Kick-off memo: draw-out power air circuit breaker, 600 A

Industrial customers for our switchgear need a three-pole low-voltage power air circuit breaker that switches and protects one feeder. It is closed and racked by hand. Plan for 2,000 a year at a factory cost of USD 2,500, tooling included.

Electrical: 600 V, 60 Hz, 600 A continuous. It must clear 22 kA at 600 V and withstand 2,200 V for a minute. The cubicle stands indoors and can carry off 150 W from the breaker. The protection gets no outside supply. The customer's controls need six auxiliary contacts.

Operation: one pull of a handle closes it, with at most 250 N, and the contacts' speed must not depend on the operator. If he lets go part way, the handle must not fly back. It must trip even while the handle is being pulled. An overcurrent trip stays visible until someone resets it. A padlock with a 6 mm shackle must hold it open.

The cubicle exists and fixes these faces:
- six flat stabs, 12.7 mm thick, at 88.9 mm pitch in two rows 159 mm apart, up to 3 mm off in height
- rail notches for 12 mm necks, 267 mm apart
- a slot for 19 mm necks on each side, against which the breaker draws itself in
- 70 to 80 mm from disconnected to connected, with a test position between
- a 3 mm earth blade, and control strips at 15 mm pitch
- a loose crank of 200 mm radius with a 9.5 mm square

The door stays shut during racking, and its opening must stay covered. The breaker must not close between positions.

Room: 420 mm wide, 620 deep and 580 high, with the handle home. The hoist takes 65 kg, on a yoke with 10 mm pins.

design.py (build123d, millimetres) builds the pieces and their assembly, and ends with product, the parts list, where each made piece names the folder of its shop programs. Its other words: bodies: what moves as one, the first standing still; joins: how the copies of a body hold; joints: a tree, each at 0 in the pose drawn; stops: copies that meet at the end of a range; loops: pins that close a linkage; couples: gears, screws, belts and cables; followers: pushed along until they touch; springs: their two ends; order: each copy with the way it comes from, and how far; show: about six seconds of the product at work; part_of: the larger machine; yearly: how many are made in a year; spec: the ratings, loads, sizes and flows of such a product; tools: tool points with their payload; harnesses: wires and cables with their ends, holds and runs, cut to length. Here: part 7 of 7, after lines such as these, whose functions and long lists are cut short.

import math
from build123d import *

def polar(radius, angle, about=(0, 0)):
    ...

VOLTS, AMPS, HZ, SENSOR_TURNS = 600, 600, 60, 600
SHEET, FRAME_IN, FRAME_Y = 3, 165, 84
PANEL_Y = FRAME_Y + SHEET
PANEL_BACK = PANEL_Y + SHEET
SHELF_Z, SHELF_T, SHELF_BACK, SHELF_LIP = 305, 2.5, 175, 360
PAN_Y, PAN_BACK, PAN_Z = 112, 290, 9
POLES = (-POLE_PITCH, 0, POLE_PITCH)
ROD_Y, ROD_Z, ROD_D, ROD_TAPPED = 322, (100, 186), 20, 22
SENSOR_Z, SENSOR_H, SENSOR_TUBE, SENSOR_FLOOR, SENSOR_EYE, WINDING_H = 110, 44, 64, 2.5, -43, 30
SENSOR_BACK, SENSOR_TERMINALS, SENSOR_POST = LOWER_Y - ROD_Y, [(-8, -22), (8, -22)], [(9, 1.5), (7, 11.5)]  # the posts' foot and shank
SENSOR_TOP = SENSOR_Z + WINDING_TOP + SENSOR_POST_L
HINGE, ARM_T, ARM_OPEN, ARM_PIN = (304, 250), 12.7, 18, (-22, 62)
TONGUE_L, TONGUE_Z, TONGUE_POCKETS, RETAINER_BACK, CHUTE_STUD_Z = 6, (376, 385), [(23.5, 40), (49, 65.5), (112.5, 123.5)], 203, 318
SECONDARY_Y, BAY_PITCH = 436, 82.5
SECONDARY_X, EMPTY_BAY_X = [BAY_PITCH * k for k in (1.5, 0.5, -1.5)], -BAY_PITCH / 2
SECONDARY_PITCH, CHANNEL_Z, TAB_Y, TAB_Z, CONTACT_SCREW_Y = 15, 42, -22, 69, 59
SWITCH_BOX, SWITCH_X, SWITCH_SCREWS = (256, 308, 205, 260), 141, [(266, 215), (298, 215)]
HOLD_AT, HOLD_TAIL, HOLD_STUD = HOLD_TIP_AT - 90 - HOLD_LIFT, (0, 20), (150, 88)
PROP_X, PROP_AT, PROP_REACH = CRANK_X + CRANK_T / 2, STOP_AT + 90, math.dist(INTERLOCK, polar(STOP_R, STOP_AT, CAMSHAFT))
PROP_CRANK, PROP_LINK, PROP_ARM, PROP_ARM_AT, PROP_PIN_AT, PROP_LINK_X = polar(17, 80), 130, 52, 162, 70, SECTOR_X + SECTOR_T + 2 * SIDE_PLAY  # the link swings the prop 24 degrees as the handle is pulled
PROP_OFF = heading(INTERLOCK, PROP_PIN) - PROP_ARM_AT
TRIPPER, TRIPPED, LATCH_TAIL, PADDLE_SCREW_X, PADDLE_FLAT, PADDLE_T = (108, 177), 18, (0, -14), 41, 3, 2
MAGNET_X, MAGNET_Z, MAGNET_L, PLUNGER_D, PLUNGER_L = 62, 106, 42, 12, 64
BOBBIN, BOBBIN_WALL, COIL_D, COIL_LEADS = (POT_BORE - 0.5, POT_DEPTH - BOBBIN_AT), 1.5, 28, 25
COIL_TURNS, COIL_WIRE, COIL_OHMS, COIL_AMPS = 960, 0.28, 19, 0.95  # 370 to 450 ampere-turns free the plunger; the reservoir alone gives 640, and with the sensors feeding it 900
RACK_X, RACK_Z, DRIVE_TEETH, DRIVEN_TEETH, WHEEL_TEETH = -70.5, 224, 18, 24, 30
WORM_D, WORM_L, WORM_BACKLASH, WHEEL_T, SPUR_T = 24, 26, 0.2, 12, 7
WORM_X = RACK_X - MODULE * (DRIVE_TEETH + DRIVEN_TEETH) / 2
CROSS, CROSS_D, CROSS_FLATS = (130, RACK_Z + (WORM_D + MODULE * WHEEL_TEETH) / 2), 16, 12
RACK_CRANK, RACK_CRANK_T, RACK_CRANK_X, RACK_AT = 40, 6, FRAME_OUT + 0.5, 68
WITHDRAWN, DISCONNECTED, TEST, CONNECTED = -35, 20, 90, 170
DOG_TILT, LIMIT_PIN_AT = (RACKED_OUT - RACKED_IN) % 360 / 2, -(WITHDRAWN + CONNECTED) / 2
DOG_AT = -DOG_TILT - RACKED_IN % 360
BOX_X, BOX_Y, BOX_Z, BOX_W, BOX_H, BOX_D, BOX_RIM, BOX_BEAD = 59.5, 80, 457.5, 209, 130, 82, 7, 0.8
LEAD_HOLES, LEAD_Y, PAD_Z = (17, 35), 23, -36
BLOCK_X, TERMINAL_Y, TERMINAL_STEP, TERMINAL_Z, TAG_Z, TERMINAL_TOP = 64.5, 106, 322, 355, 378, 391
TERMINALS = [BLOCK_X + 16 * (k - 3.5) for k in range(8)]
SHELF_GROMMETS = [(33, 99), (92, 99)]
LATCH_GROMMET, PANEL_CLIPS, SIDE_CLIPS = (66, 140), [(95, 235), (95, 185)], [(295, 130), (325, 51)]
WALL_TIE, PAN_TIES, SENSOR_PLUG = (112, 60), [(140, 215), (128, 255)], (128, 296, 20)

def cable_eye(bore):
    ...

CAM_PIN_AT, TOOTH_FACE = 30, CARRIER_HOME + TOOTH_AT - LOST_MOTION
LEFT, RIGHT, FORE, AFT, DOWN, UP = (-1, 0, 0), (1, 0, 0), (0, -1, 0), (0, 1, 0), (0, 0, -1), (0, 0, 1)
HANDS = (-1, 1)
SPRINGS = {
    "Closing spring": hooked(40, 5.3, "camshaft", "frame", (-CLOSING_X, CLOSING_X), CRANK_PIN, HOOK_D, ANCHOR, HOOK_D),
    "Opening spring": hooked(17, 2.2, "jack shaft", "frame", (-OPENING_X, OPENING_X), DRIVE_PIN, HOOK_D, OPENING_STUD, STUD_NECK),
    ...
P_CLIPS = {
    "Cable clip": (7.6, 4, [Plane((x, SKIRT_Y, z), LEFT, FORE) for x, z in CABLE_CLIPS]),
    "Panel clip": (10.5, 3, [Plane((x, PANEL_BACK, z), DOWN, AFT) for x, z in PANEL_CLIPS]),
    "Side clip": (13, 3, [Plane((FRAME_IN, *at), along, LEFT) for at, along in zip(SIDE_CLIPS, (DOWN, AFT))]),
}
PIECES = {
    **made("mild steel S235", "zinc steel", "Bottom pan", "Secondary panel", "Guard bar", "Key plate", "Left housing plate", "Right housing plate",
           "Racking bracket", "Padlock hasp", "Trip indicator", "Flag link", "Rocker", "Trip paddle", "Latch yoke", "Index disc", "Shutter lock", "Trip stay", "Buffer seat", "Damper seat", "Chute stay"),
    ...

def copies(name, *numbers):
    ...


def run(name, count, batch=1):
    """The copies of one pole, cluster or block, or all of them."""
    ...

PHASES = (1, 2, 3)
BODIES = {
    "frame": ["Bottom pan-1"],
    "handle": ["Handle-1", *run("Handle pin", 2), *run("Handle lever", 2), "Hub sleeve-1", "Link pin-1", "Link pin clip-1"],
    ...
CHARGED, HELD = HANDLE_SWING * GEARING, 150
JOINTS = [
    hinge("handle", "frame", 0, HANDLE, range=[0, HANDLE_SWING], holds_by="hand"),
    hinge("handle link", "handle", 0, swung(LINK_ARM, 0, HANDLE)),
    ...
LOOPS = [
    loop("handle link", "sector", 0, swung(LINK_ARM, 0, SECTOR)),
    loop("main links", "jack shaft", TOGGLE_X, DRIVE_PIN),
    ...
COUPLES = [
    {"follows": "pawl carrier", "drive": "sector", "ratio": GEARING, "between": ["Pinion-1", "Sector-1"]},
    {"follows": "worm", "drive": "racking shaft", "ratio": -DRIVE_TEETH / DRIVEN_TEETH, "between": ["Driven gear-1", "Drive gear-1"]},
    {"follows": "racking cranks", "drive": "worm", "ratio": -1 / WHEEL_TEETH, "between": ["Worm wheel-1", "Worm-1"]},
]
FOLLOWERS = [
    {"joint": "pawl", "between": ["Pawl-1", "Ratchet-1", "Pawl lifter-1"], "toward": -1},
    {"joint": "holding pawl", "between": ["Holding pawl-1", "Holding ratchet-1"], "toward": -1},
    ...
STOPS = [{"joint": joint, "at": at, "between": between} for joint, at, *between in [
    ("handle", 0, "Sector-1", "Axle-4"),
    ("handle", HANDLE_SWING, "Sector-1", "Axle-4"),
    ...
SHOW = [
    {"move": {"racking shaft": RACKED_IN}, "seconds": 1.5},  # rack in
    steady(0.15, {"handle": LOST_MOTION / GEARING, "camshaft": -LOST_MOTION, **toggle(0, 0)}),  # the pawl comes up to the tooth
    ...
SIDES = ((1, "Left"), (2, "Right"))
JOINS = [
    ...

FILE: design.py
    *[[f"Sensor {a}-{k}", f"Sensor {b}-{k}", "glue"] for k in PHASES for a, b in (("winding", "core"), ("winding", "case"), ("potting", "case"))],  # varnish and resin
    *[[f"Latch {a}-1", f"Latch {b}-1", "glue"] for a, b in (("coil", "bobbin"), ("bobbin", "pole"), ("pole", "spacer"), ("spacer", "base"), ("magnet", "base"))],
]


# ---------------------------------------------------------------- order of assembly
def put(what, way=None, travel=30, **more):
    return {"put": [what] if isinstance(what, str) else what, **({"from": way, "travel": travel} if way else {}), **more}


def lead_in(what, *path):
    return put(what, path=list(path))


def group(name, *steps):
    return {"group": name, "steps": list(steps)}


def slant(angle):
    return (0, *polar(1, angle))

def pinned(pin, number, way=LEFT):
    return [put(f"{pin}-{number}", way, 50), put(f"{pin} clip-{number}", UP, 14)]


def roller_steps(k, way):
    return [group(f"roller {k}", put(f"Roller-{k}"), put(f"Needle bearing-{k}", LEFT)), put(f"@roller {k}", way)]


def plate_group(k, name, out, inward, *studs):
    """The saddle's bolts are tightened once the jack shaft runs in its bushes."""
    return group(f"{name.lower()} plate", put(f"{name} housing plate-1"), put(f"Housing nut-{k}", DOWN), put(f"Jack saddle-{k}", out), put([f"Tripper bush-{k}", *run("Saddle bolt", 2, k)], inward), *studs)


def mechanism_steps():
    on_the_prop = ["Prop cushion-2", "Cushion washer-2", "Prop cushion-1", "Cushion washer-1", "Interlock shaft-1", "Prop washer-1", "Prop nut-1"]
    return [
        put("Bottom pan-1"), put(run("Pan nut", 2), RIGHT), put(run("Pan nut", 2, 2), LEFT), put(run("Pan nut", 4, 2), DOWN),
        plate_group(1, "Left", LEFT, RIGHT), put("@left plate", UP), put(run("Housing bolt", 2), UP),
        put(["Shaft bush-3", "Shutter spring pin-1", "Holding spring pin-1", *run("Pivot stud", 4)], LEFT), put([*run("Spacer", 4), *run("Spring anchor", 2), "Cradle stop-1", "Latch stop-1", "Handle spring pin-1"], RIGHT),
        put(run("Spacer bolt", 4), LEFT), put("Anchor rod-1", RIGHT, 55),
        group("buffer", put("Buffer seat-1"), *[put(copy, slant(HOLD_AT)) for copy in ("Buffer-1", "Buffer-2", "Buffer cap-1")]), put("@buffer", LEFT), put(run("Buffer bolt", 2), RIGHT),
        group("camshaft", put("Camshaft-1"), put("Closing cam-1", LEFT, 45), put("Camshaft pin-1", slant(CAM_PIN_AT - 90), 45),
              group("snail", put("Snail hub-1"), put("Snail-1", RIGHT)), put("@snail", RIGHT, 60), put("Snail pin-1", slant(CAM_PIN_AT), 45)), put("@camshaft", RIGHT),
        group("toggle", put("Hub sleeve-3"), put("Cradle plate-2", LEFT), put("Cradle plate-1", LEFT), put("Cradle pin-1", RIGHT), *roller_steps(2, DOWN), *pinned("Short pin", 1),
              put("Guide link-1", LEFT), put("Guide link-2", RIGHT), *pinned("Long pin", 1), put(run("Main link", 2), AFT), *roller_steps(1, AFT), *pinned("Long pin", 2)), lead_in("@toggle", [0, 0, 25], [80, 0, 0]),
        group("tripper", put("Tripper bar-1"), put("Trip latch-1", LEFT, 50), put("Tripper pin-1", slant(TRIPPED)), put("Latch pin-1", RIGHT)), put("@tripper", RIGHT, 80),
        group("sector", put("Hub sleeve-2"), put("Sector-1", RIGHT), put("Feeler stud-1", LEFT), put("Handle link-1", LEFT), put("Feeler clip-1", UP, 14), put("Handle link pin-1", LEFT),
              put("Prop link-1", RIGHT), *pinned("Short pin", 2, RIGHT), put("Prop arm-1", LEFT), *pinned("Short pin", 4, RIGHT),
              group("handle hub", put("Hub sleeve-1"), put("Handle lever-1", LEFT), put("Handle lever-2", RIGHT)), put("@handle hub", FORE), *pinned("Link pin", 1)), put("@sector", RIGHT, 80),
        group("pinion", put("Pinion-1"), put("Camshaft bearing-1", LEFT), put("Camshaft bearing-2", RIGHT)), put("@pinion", RIGHT, 50),
        put(["Handle spring-1", "Cradle spring-1", "Tripper spring-1"], RIGHT, 50),
        plate_group(2, "Right", RIGHT, LEFT, put(["Reset stud-1", "Spring stud-3"], RIGHT), put(["Reset nut-1", "Stud nut-7"], LEFT)), put("@right plate", RIGHT, 50),
        group("pinion housing", put("Pinion housing-1"), put("Pinion bearing-1", RIGHT)), put("@pinion housing", RIGHT),
        put(run("Spacer bolt", 4, 2), RIGHT), lead_in(run("Housing bolt", 2, 2), [0, 0, 20], [40, 0, 0]),
        group("prop", put("Stop prop-1"), *[put(copy, slant(PROP_OFF + PROP_AT + 180), 100) for copy in on_the_prop]), put("@prop", LEFT, 85), put("Interlock pin-1", slant(PROP_OFF + PROP_PIN_AT)),
        put(copies("Axle", 2, 3, 4), RIGHT, 80), put(copies("Axle clip", 2, 3, 4, 5) + run("Anchor clip", 2), UP, 20), put("Axle clip-7", DOWN, 18),
        group("carrier", put("Pawl carrier-1"), put(["Pawl-1", "Carrier pin-1"], RIGHT), *pinned("Link pin", 2), put("Pawl spring-1", RIGHT)), put("@carrier", RIGHT),
        put("Pawl axle-1", RIGHT, 80), put("Pawl washer-1", LEFT), group("holding pawl", put("Holding pawl-1"), put("Holding pawl pin-1", LEFT)), put("@holding pawl", LEFT),
        put("Axle clip-8", FORE, 18), put("Holding spring-1", LEFT), group("crank", put("Spring crank-1"), put("Holding ratchet-1", RIGHT), put("Ratchet pin-1", LEFT)),
        put("@crank", LEFT), put("Ratchet-1", RIGHT), put(copies("Camshaft pin", 2, 3), slant(CAM_PIN_AT), 60), put("Spring pin-1", LEFT), put("Spring pin-2", RIGHT),
        put(run("Closing spring", 2), slant(CAM_PIN_AT), 50),
        group("lifter", put("Pawl lifter-1"), put("Lifter pin-1", RIGHT)), put("@lifter", RIGHT), put("Axle clip-6", UP, 18),
        put("Rocker-1", LEFT), put("Rocker-2", RIGHT), put("Stud clip-1", UP, 14), put(run("Trip paddle", 2), slant(TRIPPED + 90), 14), put(run("Paddle screw", 2), slant(TRIPPED + 180), 14),
        group("jack shaft", put("Jack shaft-1"), *[put(crank, LEFT, 180) for crank in ("Pole crank-2", "Drive crank-1", "Drive crank-2", "Pole crank-1", "Spring lever-1")],
              put("Interlock crank-1", RIGHT, 130), put("Pole crank-3", RIGHT, 90), put("Spring lever-2", RIGHT), put("Spring pin-3", RIGHT), put("Spring pin-4", LEFT)),
        put("@jack shaft", AFT, 70), put("Fork pin-1", RIGHT),
        lead_in("Short pin-3", [21, 0, 0], [0, 0, 70]), put("Short pin clip-3", UP, 60),
    ]


def control_steps():
    return [
        lead_in("Flag link-1", [0, -30, -5], [-30, 0, 0]), put("Blocking pin-1", LEFT), *pinned("Link pin", 4),
        group("bracket", put("Racking bracket-1"), put(run("Worm bush", 2, 2), FORE), put("Worm bush-5", AFT)), put("@bracket", LEFT),
        group("front panel", put("Front panel-1"), put(run("Worm bush", 2) + run("Sleeve nut", 4), AFT), put(["Panel grommet-1", *run("Panel clip", 2)], AFT), put(run("Harness screw", 2), AFT), put(run("Spring cup", 2), FORE),
              group("worm", put("Worm-1"), put("Driven gear-1", FORE), put("Gear pin-2", UP)), put("@worm", AFT),
              group("magnetic latch", put("Latch base-1"), *[put(f"Latch {name}-1", FORE) for name in ("spacer", "magnet", "pole")],
                    group("coil", put("Latch bobbin-1"), put("Latch coil-1", in_place="wound")), put("@coil", FORE), put("Latch plunger-1", FORE), put("Latch casing-1", FORE, 70),
                    put("Casing pin-1", LEFT), put("Casing pin-2", RIGHT), put("Latch spring-1", FORE)),
              put("@magnetic latch", FORE), put("Latch bolt-1", AFT)), put("@front panel", FORE, 200),
        put("Worm washer-1", AFT, 20), put("Worm nut-1", AFT, 20), put("Axle-1", RIGHT, 70), put("Axle clip-1", UP, 18),
        group("indicator", put("Trip indicator-1"), put("Indicator pin-1", RIGHT)), lead_in("@indicator", [0, 0, -2], [0, -150, 0]),
        put("Latch yoke-1", FORE, 150), put("Yoke screw-1", FORE), put(["Yoke pin-1", "Indicator spring pin-1", "Reset washer-1"], RIGHT),
        group("reset lever", put("Reset lever-1"), put("Reset pin-1", RIGHT)), put("@reset lever", RIGHT), put("Stud clip-5", UP, 14), put(["Indicator spring-1", "Reset spring-1"], RIGHT),
        put("Padlock hasp-1", FORE, 150), put(run("Hasp pin", 2), LEFT),
        group("trip rod", put("Trip rod-1"), put("Trip button-1", FORE), put("Rod clip-2", LEFT), put("Button spring-1", AFT, 50)), put("@trip rod", FORE, 130), put("Rod clip-1", LEFT),
        lead_in("Shutter-1", [-6, 0, 0], [0, -170, 0]), lead_in("Flag-1", [-6, 0, 0], [0, -60, 0]), *pinned("Link pin", 3), put("Shutter lock-1", LEFT),
        put(copies("Stud clip", 2, 3, 4), UP, 14), put(["Index pin-1", "Shutter pin-1"], LEFT), put("Shutter spring-1", LEFT),
        lead_in("Drive gear-1", [0, 40, 0], [-6, 0, 0], [0, 0, 40], [-6, 0, 0], [0, 0, 70]), put("Limit dog-1", UP, 80), put("Racking shaft-1", FORE, 180),
        put("Gear pin-1", UP), lead_in("Dog pin-1", list(21 * Vector(UP).rotate(Axis.Y, DOG_AT + 90)), [0, 0, 80]),  # the shaft is turned to drive this pin from above
        put("Cross shaft-1", RIGHT, 350), put("Index disc-1", LEFT, 130), put("Limit arm-1", LEFT, 120), put("Worm wheel-1", LEFT, 90, lead=math.pi * WHEEL_TEETH * WORM_D, at=[WORM_X, *CROSS]),
        put("Wheel pin-1", slant(RACK_AT), 50), put("Limit pin-1", slant(RACK_AT + LIMIT_PIN_AT), 50), put("Cross shaft pin-1", slant(RACK_AT - 45), 50),
    ]


def side_steps(k, name, out, inward, *fitting):
    return [
        group(f"{name} side", put(f"{name} side plate-1"), put(f"{name} post-1", inward),
              put(run("Moulding nut", 4, k)[0], FORE), put(run("Moulding nut", 4, k)[1:], AFT), put(run("Shelf stud", 2, k), out),
              put([f"Jack bush-{k}", f"Shaft bush-{k}", f"Spring stud-{k}"], inward),
              group(f"damper {k}", put(f"Damper seat-{k}"), put([f"Damper-{k}", f"Damper rod-{k}"], UP, 45), put(f"Damper nut-{k}", UP)), put(f"@damper {k}", inward),
              put([*copies("Rail stud", k, k + 2), f"Stud nut-{k + 4}", *run("Damper bolt", 2, k)], out), put(copies("Stud nut", k, k + 2), inward)), put(f"@{name} side", out, 50),
        put(run("Pan bolt", 2, k), out), put(run("Panel screw", 2, k), FORE), put(run("Panel nut", 2, k), AFT, 12), put(f"Opening spring-{k}", FORE, 20),
        group(f"{name} crank", put(f"Racking crank-{k}"), put(f"Racking roller-{k}", out), put(f"Roller pin-{k}", out)), put(f"@{name} crank", out), put(f"Crank pin-{k}", slant(RACK_AT + 90)),
        *fitting, put(run("Post nut", 2, k), AFT), put(run("Post bolt", 2, k), out),
    ]


def pole_steps(k):
    """The fingers are stacked on a short dummy pin and squeezed in between the chamfered cheeks; the hinge's springs are drawn up by its nuts."""
    first, discs_of = 4 * k - 3, run("Finger disc spring", 2, k)
    fingers = [step for n, way in ((first + 1, LEFT), (first, LEFT), (first + 2, RIGHT), (first + 3, RIGHT))
               for step in (group(f"finger {n}", put(f"Main finger-{n}"), put(f"Finger tip-{n}", FORE)), put(f"@finger {n}", way))]
    return [
        group(f"fixed contact {k}", put(f"Contact block-{k}"), put(f"Upper stud-{k}", AFT), put([*run("Contact spring", 2, k), f"Arcing spring-{k}"], FORE),
              group(f"finger pack {k}", put(f"Arcing contact-{k}"), put(f"Arcing tip-{k}", FORE), put(discs_of[0], LEFT), put(discs_of[1], RIGHT), *fingers),
              put(f"@finger pack {k}", FORE), *pinned("Finger pin", k)), put(f"@fixed contact {k}", FORE, 180),
        group(f"moving contact {k}", put(f"Contact arm-{k}"), put([f"Contact bridge-{k}", f"Arcing tip-{k + 3}"], slant(ARM_OPEN)), put(f"Main tip-{k}", slant(ARM_OPEN)),
              put(f"Hinge block-{k}", AFT, 40), put(run("Hinge bushing", 2, k), LEFT), put(f"Hinge cheek-{k}", LEFT), put(run("Hinge disc spring", 2, k), LEFT),
              put(run("Hinge washer", 2, k), RIGHT), put(run("Hinge bolt", 2, k), RIGHT, 50), put(run("Hinge washer", 2, k + 3), LEFT), put(run("Hinge nut", 2, k), LEFT),
              put(f"Push rod-{k}", FORE), *pinned("Long pin", k + 2)), put(f"@moving contact {k}", FORE, 90),
        *[lead_in(shim, [18 * hand, 0, 0], [0, 0, -25], [3.3 * hand, 0, 0], [0, -100, 0]) for shim, hand in zip(run("Contact shim", 2, k), HANDS)],
    ]


def sensor_steps(k):
    return [
        group(f"sensor {k}", put(f"Sensor case-{k}"), group(f"toroid {k}", put(f"Sensor core-{k}"), put(f"Sensor winding-{k}", in_place="wound"), put(run("Sensor post", 2, k), UP)),
              put(f"@toroid {k}", UP, 70), put(f"Sensor potting-{k}", in_place="poured"), put(run("Sensor terminal", 2, k), UP), put(f"Lower stud-{k}", AFT, 70), put(f"Sensor rod-{k}", UP, 80),
              put(f"Rod washer-{k}", DOWN), put(f"Lower rod bolt-{k}", DOWN, 35), put(f"Strap-{k}", UP), put(f"Rod washer-{k + 3}", UP), put(f"Upper rod bolt-{k}", UP)), put(f"@sensor {k}", FORE, 150),
    ]


def cluster_steps(k):
    keys = zip(run("Cluster key", 4, k), [(hand, jaw) for hand in HANDS for jaw in HANDS])
    return [
        group(f"cluster {k}", put(f"Cluster cage-{k}"), *[put(run("Cluster finger", 4, row), AFT, 60) for row in (2 * k - 1, 2 * k)],
              put([*run("Cluster tie", 2, k), f"Cluster partition-{k}"], UP, 80), put(run("Cluster rivet", 3, k), RIGHT, 45),
              put(run("Cluster spring", 4, k)[::2], DOWN), put(run("Cluster spring", 4, k)[1::2], UP), *[lead_in(key, [0, 0, -2.3 * jaw], [25 * hand, 0, 0]) for key, (hand, jaw) in keys]),
        put(f"@cluster {k}", AFT, 60), put(f"Cluster washer-{k}", UP, 20),
        *([put(f"Lower cluster bolt-{k}", UP, 20)] if k in PHASES else [put(f"Upper cluster bolt-{k - 3}", UP, 35), put(f"Cluster nut-{k - 3}", DOWN, 15)]),
    ]


def chute_steps(k):
    return [
        group(f"chute {k}", put(f"Left chute liner-{k}"), put(run("Splitter", 9, k) + run("Arc runner", 2, k), RIGHT), put(f"Right chute liner-{k}", RIGHT), put(f"Left chute shell-{k}", LEFT, 40), put(f"Right chute shell-{k}", RIGHT, 40),
              put(run("Chute screw", 2, k), LEFT, 85), put(run("Chute washer", 2, k), RIGHT), put(run("Chute nut", 2, k), RIGHT)), lead_in(f"@chute {k}", [0, -TONGUE_L - 0.5, 0], [0, 0, 25], [0, -5.5, 0], [0, 0, 180]),
    ]


def secondary_steps(k):
    return [group(f"secondary {k}", put(f"Secondary block-{k}"), put(run("Secondary contact", 4, k), FORE, 95), put(run("Contact screw", 4, k), UP, 40)), put(f"@secondary {k}", AFT, 100)]


def sleeve_steps(k, name):
    return [group(f"{name} sleeve", put(f"{name} sleeve half-1"), put(run("Escutcheon nut", 2, k), AFT, 10)), put(f"@{name} sleeve", FORE, 130)]


def trip_unit_steps():
    return [
        group("terminal block", put("Terminal block-1"), put(run("Terminal insert", 8), FORE)), put("@terminal block", UP),
        put(run("Trip bracket", 2), UP), put(run("Bracket screw", 4) + run("Terminal block screw", 2), UP), put(run("Terminal link", 8), FORE), put(run("Terminal screw", 8), FORE),
        group("trip unit", put("Trip case-1"), put(run("Lead grommet", 2), DOWN),
              group("board", put("Trip board-1"), put([*run("Five-way tap block", 2), "Four-way tap block-1", "Six-way tap block-1", *run("Range switch", 2)], FORE),
                    put(run("Dial spacer", 2), FORE), put(run("Dial screw", 2), AFT)), put("@board", FORE, 40), put(run("Board screw", 4), FORE, 40),
              put("Trip stay-1", AFT), put(run("Stay screw", 2), AFT)), put("@trip unit", UP, 40), put(run("Stay bolt", 2), UP),
        put(run("Lug screw", 2), FORE), put(run("Lug nut", 2), AFT), *[put(sheet, FORE) for sheet in ("Dial insulator-1", "Blanking sheet-1", "Dial plate-1")], put(run("Dial washer", 2), FORE),
        put(run("Dial screw", 2, 2) + run("Tap plug", 4), FORE), put("Trip cover-1", FORE), put("Name plate-1", FORE), put(run("Cover screw", 4), FORE),
    ]


ORDER = [
    *mechanism_steps(),
    *control_steps(),
    *side_steps(1, "Left", LEFT, RIGHT, put("Earth jaw-1", LEFT), put("Earth blade-1", AFT, 40)), *side_steps(2, "Right", RIGHT, LEFT, put("Key plate-1", RIGHT)),
    put(run("Bracket bolt", 2) + run("Side clip", 2), LEFT), put(run("Harness screw", 2, 2), LEFT),
    group("upper base", put("Upper moulding-1"), put(run("Base insert", 2), FORE), put(copies("Base insert", *range(3, 9)), AFT),
          *[step for k in PHASES for step in pole_steps(k)], *[put(run(name, 12), AFT, 75) for name in ("Block washer", "Block cone washer", "Block screw")],
          *[put(run(name, 3), AFT, 90) for name in ("Stud bracket", "Stud bracket washer", "Stud bracket screw")]), put("@upper base", UP, 250),
    put(run("Moulding washer", 6), FORE), put(run("Moulding bolt", 6), FORE), *[step for k in PHASES for step in pinned("Long pin", k + 5)],
    lead_in(["Auxiliary switch-1", "Switch plunger-1"], [0, 3, 0], [0, 0, 330]), put(run("Switch screw", 2), RIGHT),
    group("lower base", put("Lower moulding-1"), *[step for k in PHASES for step in sensor_steps(k)], put(run("Cable clip", 4), FORE),
          put(run("Lower stud washer", 6), AFT), put(run("Lower stud screw", 6) + run("Sensor screw", 12) + run("Clip screw", 4), AFT), put(run("Clip nut", 4), FORE)), put("@lower base", AFT, 260),
    put(run("Base washer", 3) + run("Strap washer", 6), AFT, 50), put(run("Moulding screw", 5) + run("Strap screw", 6), AFT, 50),
    put("Earth gap nut-1", UP), put("Earth bolt-1", LEFT), *[put(f"Earth {name}-1", RIGHT) for name in ("spring", "washer", "nut")],
    group("secondary panel", put("Secondary panel-1"), put(copies("Rear nut", 1, 3), RIGHT), put(copies("Rear nut", 2, 4), LEFT)),
    put("@secondary panel", AFT, 120), put(copies("Rear screw", 1, 3), LEFT), put(copies("Rear screw", 2, 4), RIGHT),
    *[step for k in PHASES for step in secondary_steps(k)], group("guard bar", put("Guard bar-1"), put("Rear nut-5", RIGHT), put("Rear nut-6", LEFT)),
    put("@guard bar", UP), put(run("Secondary screw", 6), UP), put("Rear screw-5", LEFT), put("Rear screw-6", RIGHT),
    *[step for k in range(1, 7) for step in cluster_steps(k)],
    group("shelf", put("Shelf-1"), put(run("Deck nut", 8), DOWN), put(run("Shelf stud", 2, 3), FORE), put(run("Chute stay", 2), AFT), put(run("Shelf nut", 2, 3), AFT)), put("@shelf", UP),
    *[lead_in(run("Shelf nut", 2, k), [-20 * hand, 0, 0], [0, 85, 0], [0, 0, 200]) for k, hand in enumerate(HANDS, 1)], put(run("Housing bolt", 2, 3) + run("Shelf grommet", 2), UP),
    *[step for k in PHASES for step in chute_steps(k)], put(run("Tie rod", 2), FORE, 130), put("Chute retainer-1", FORE), put(run("Retainer nut", 2), FORE),
    *trip_unit_steps(),
    *[step for k, name in SIDES for step in sleeve_steps(k, name)], put(run("Sleeve washer", 4), FORE), put(run("Sleeve screw", 4), FORE),
    put(run("Shield spring", 2), FORE), group("shield", put("Shield-1"), put(run("Spring seat", 2), AFT)), put("@shield", FORE, 60),
    group("escutcheon", put("Escutcheon-1"), put(["Button guard-1", "Rating plate-1"], FORE), put(run("Plate rivet", 4), FORE)), put("@escutcheon", FORE, 40),
    put(run("Escutcheon washer", 4), FORE), put([*run("Escutcheon screw", 4), "Handle-1"], FORE), put(run("Handle pin", 2), RIGHT, 150),
]

# ---------------------------------------------------------------- wiring
# Main circuit: 600 V 600 A from the cubicle's upper stabs to its lower ones, all in bars.
# Trip circuit: no outside supply. Each sensor gives 1 A at 600 A to its bridge on the trip board, by the terminal block;
#   the board empties 2000 uF at 18 V through the latch coil, a pulse of 0.7 to 0.95 A.
# Control circuit: the cubicle's own 250 V supply, fused there at 5 A, by the secondary contacts to the six contacts of the auxiliary switch.
# Earth: the bolted frame, by the sprung jaw to the cubicle's earth bar.
SWITCHBOARD_WIRE, SENSOR_PLUG_KIND = "AWG16 600 V grey", "Mini-Fit 2x3"
TRIP_NETS = [(f"CT{k}_S{pin}", f"sensor{k}.{pin}", 1) for k in PHASES for pin in (1, 2)] + [("TRIP+", "coil.1", COIL_AMPS), ("TRIP-", "coil.2", COIL_AMPS)]  # by terminal: net, far end, amps
LEADS = [("grey", 2), ("yellow", 10), ("orange", 19), ("red", 24), ("green", 6), ("blue", 9), ("violet", 13), ("white", 17)]  # colour, sag
FAN_LENGTHS, LEAD_LENGTHS = (48, 40, 40, 47, 45, 39, 41, 51), (111, 96, 91, 86, 66, 56, 66, 81)


def end(on, by, at, out, **more):
    return {"on": on, "by": by, "at": list(at), "out": out, **more}


def tie(on, at, along):
    return {"tie": on, "at": list(at), "along": along}


def clip_holds(hold, name):
    bore, _, seats = P_CLIPS[name]
    return {f"{hold}{k}": {"by": f"{name}-{k + 1}", "at": list(seat.from_local_coords((0, *cable_eye(bore)))), "along": list(seat.x_dir)} for k, seat in enumerate(seats)}


def breakout(at, along):
    return {"at": list(at), "along": along}


def lead_loop(k):
    tag, hole, low = TERMINALS[k], BOX_X + LEAD_HOLES[k // 4], TAG_Z + 2 - LEADS[k][1]
    return [[tag, TERMINAL_Y - 16, (TAG_Z + low) / 2], [(tag + hole) / 2, TERMINAL_Y - 22, low], [hole, TERMINAL_Y - 13, (TAG_Z + low) / 2]]


HARNESSES = [
    {"name": "Sensor leads", "after": "Sensor screw-1",  # screwed on at the bench, before the lower base goes in
     "ends": {"plug": {"by": SENSOR_PLUG_KIND, "at": list(SENSOR_PLUG), "out": AFT, "row": RIGHT, "mates": "Sensors and latch.socket"},
              **{f"sensor{k}": end(f"Sensor potting-{k}", "ring M4", (pole, ROD_Y + SENSOR_TERMINALS[0][1], SENSOR_TOP), FORE, row=UP,
                                   pins={str(pin): [pole + x, ROD_Y + y, SENSOR_TOP] for pin, (x, y) in enumerate(SENSOR_TERMINALS, 1)}) for k, pole in zip(PHASES, POLES)}},
     "holds": {f"eye{k}": tie(f"Sensor case-{k}", (pole, ROD_Y + SENSOR_EYE - 2 - k, SENSOR_Z + 2), LEFT) for k, pole in zip(PHASES, POLES)},
     "runs": [["plug", 130, "eye3", 92, "eye2", 92, "eye1"], *[[f"eye{k}", 85, f"sensor{k}"] for k in PHASES]],
     "wires": [[net, f"plug.{k + 1}", far, SWITCHBOARD_WIRE, amps] for k, (net, far, amps) in enumerate(TRIP_NETS[:6])]},
    {"name": "Sensors and latch", "after": "Terminal screw-1",
     "ends": {**{f"terminal{k}": end(f"Terminal screw-{k + 1}", "ring M4", (x, TERMINAL_Y - 1, TERMINAL_Z), DOWN, row=FORE) for k, x in enumerate(TERMINALS)},
              "socket": {"by": SENSOR_PLUG_KIND, "at": list(SENSOR_PLUG), "out": FORE, "row": RIGHT, "mates": "Sensor leads.plug", "fitted_in_place": True},
              "coil": end("Latch coil-1", "lead", (MAGNET_X, PANEL_Y - COIL_LEADS, MAGNET_Z + COIL_D / 2), UP, row=AFT, pitch=3.2)},
     "holds": {**{f"fan{k}": breakout((x, y, SHELF_Z + 2), DOWN) for k, (x, y) in enumerate(SHELF_GROMMETS)},
               **clip_holds("panel", "Panel clip"),
               "wall": tie("Bottom pan-1", (WALL_TIE[0], PAN_Y + SHEET + 5, WALL_TIE[1]), DOWN),
               **{f"pan{k}": tie("Bottom pan-1", (*at, PAN_Z + 5), AFT) for k, at in enumerate(PAN_TIES)}},
     "runs": [*[[f"terminal{k}", length, f"fan{k // 4}"] for k, length in enumerate(FAN_LENGTHS)],
              ["fan0", 95, "panel0"], ["fan1", 75, "panel0", 52, "panel1"], {"via": ["panel1", 135, "wall", 128, "pan0"], "cover": "ties"}, ["pan0", 44, "pan1", 35, "socket"],
              ["panel1", 100, [LATCH_GROMMET[0], PANEL_BACK + 8, LATCH_GROMMET[1]], [LATCH_GROMMET[0], PANEL_Y - 6, LATCH_GROMMET[1]], "coil"]],
     "wires": [[net, f"terminal{k}.1", f"socket.{k + 1}" if "sensor" in far else far, SWITCHBOARD_WIRE, amps] for k, (net, far, amps) in enumerate(TRIP_NETS)]},
    {"name": "Trip unit leads", "after": "Lug screw-1",
     "ends": {**{f"tag{k}": end(f"Terminal link-{k + 1}", "solder", (x, TERMINAL_Y - 1, TAG_Z), FORE) for k, x in enumerate(TERMINALS)},
              **{f"pads{k}": {"board": "Trip board-1", "ref": f"J{k + 1}", "out": (0, -1, -1)} for k in (0, 1)}},
     "holds": {f"exit{k}": breakout((BOX_X + x, BOX_Y + LEAD_Y, BOX_Z - BOX_H / 2), UP) for k, x in enumerate(LEAD_HOLES)},
     "runs": [*[[f"tag{k}", length, *lead_loop(k), f"exit{k // 4}"] for k, length in enumerate(LEAD_LENGTHS)], *[[f"exit{k}", 31, f"pads{k}"] for k in (0, 1)]],
     "wires": [[net, f"tag{k}.1", f"pads{k // 4}.{k % 4 + 1}", f"AWG20 {colour}", amps] for k, ((net, _, amps), (colour, _)) in enumerate(zip(TRIP_NETS, LEADS))]},
    {"name": "Auxiliary contacts", "after": "Secondary screw-1",
     "ends": {"switch": end("Auxiliary switch-1", "screw", (SWITCH_X + 12, (SWITCH_BOX[0] + SWITCH_BOX[1]) / 2, SWITCH_BOX[2]), DOWN,
                            pins={str(k + 1): [SWITCH_X + 7 + 10 * (k % 2), SWITCH_BOX[0] + 6 + 8 * (k // 2), SWITCH_BOX[2]] for k in range(12)}),
              **{f"block{k}": end(f"Secondary contact-{4 * k + 2}", "spade 6.3", (bay, SECONDARY_Y + TAB_Y, TAB_Z), UP, row=RIGHT, pitch=SECONDARY_PITCH) for k, bay in enumerate(SECONDARY_X)}},
     "holds": {**clip_holds("side", "Side clip"), **clip_holds("clip", "Cable clip"), "rear": breakout((143, 382, 68), (-1, 2, 1))},
     "runs": [["switch", 80, "side0", 135, [154, 278, 60], "side1", 70, "rear", 85, [127, 400, 104], "block0"], ["rear", 145, [120, 393, 82], [90, 396, 92], [50, 404, 106], "block1"],
              {"via": ["side1", 132, [135, 358, 52], [96, 365, 48], "clip0"], "cover": "ties"},
              ["clip0", 36, "clip1", 49, "clip2", 36, "clip3"], {"via": ["clip3", 190, [-96, 365, 48], [-136, 364, 56], [-143, 378, 68], [-127, 400, 104], "block2"], "cover": "ties"}],
     "wires": [[f"AUX{k // 2 + 1}_{'AB'[k % 2]}", f"switch.{k + 1}", f"block{k // 4}.{k % 4 + 1}", SWITCHBOARD_WIRE, 5] for k in range(12)]},
]

product = {
    "name": "Low voltage power air circuit breaker, 600 A, draw-out",
    "yearly": 2000,
    "part_of": "switchgear cubicle",
    "pieces": PIECES,
    "bodies": BODIES,
    "joins": JOINS,
    "joints": JOINTS,
    "loops": LOOPS,
    "couples": COUPLES,
    "followers": FOLLOWERS,
    "stops": STOPS,
    "springs": [{"copy": f"{name}-{k + 1}", "from": [first if isinstance(first, str) else first[k], start], "to": [second, end]}
                for name, (_, _, first, second, ends) in SPRINGS.items() for k, (start, end) in enumerate(ends)],
    "harnesses": HARNESSES,
    "order": ORDER,
    "show": SHOW,
    "spec": {
        "volts": VOLTS, "amps": AMPS, "hz": HZ, "ka": 22, "bil_kv": 8, "watts_lost": 110, "cooling": "AN",
        "ip": "IP00",  # the cubicle is its enclosure
        "grams": 50000,
        "size": [368, 561.5, 522],
        "mates": [["Cluster finger-1", "cubicle stab 12.7 thick"], ["Secondary block-1", "cubicle control strips at 15"], ["Earth jaw-1", "cubicle earth blade 3 thick, slotted"],
                  ["Rail stud-1", "cubicle track notch 12"], ["Racking roller-1", "cubicle cam slot 19"], ["Racking shaft-1", "square drive 9.5"]],
        "swap": {"pull": FORE, "grip": "Escutcheon-1", "release": "racking shaft", "live": False, "tools": True},
        "work": [{"drive": "handle", "by": "arm", "out": "pawl carrier", "travel": CHARGED},
                 {"drive": "racking shaft", "by": "hand", "out": "racking cranks", "travel": CONNECTED - WITHDRAWN, "newtons": 1500 * RACK_CRANK, "rated": 10000}],  # 50 N on the cubicle's loose crank of 200
    },
}
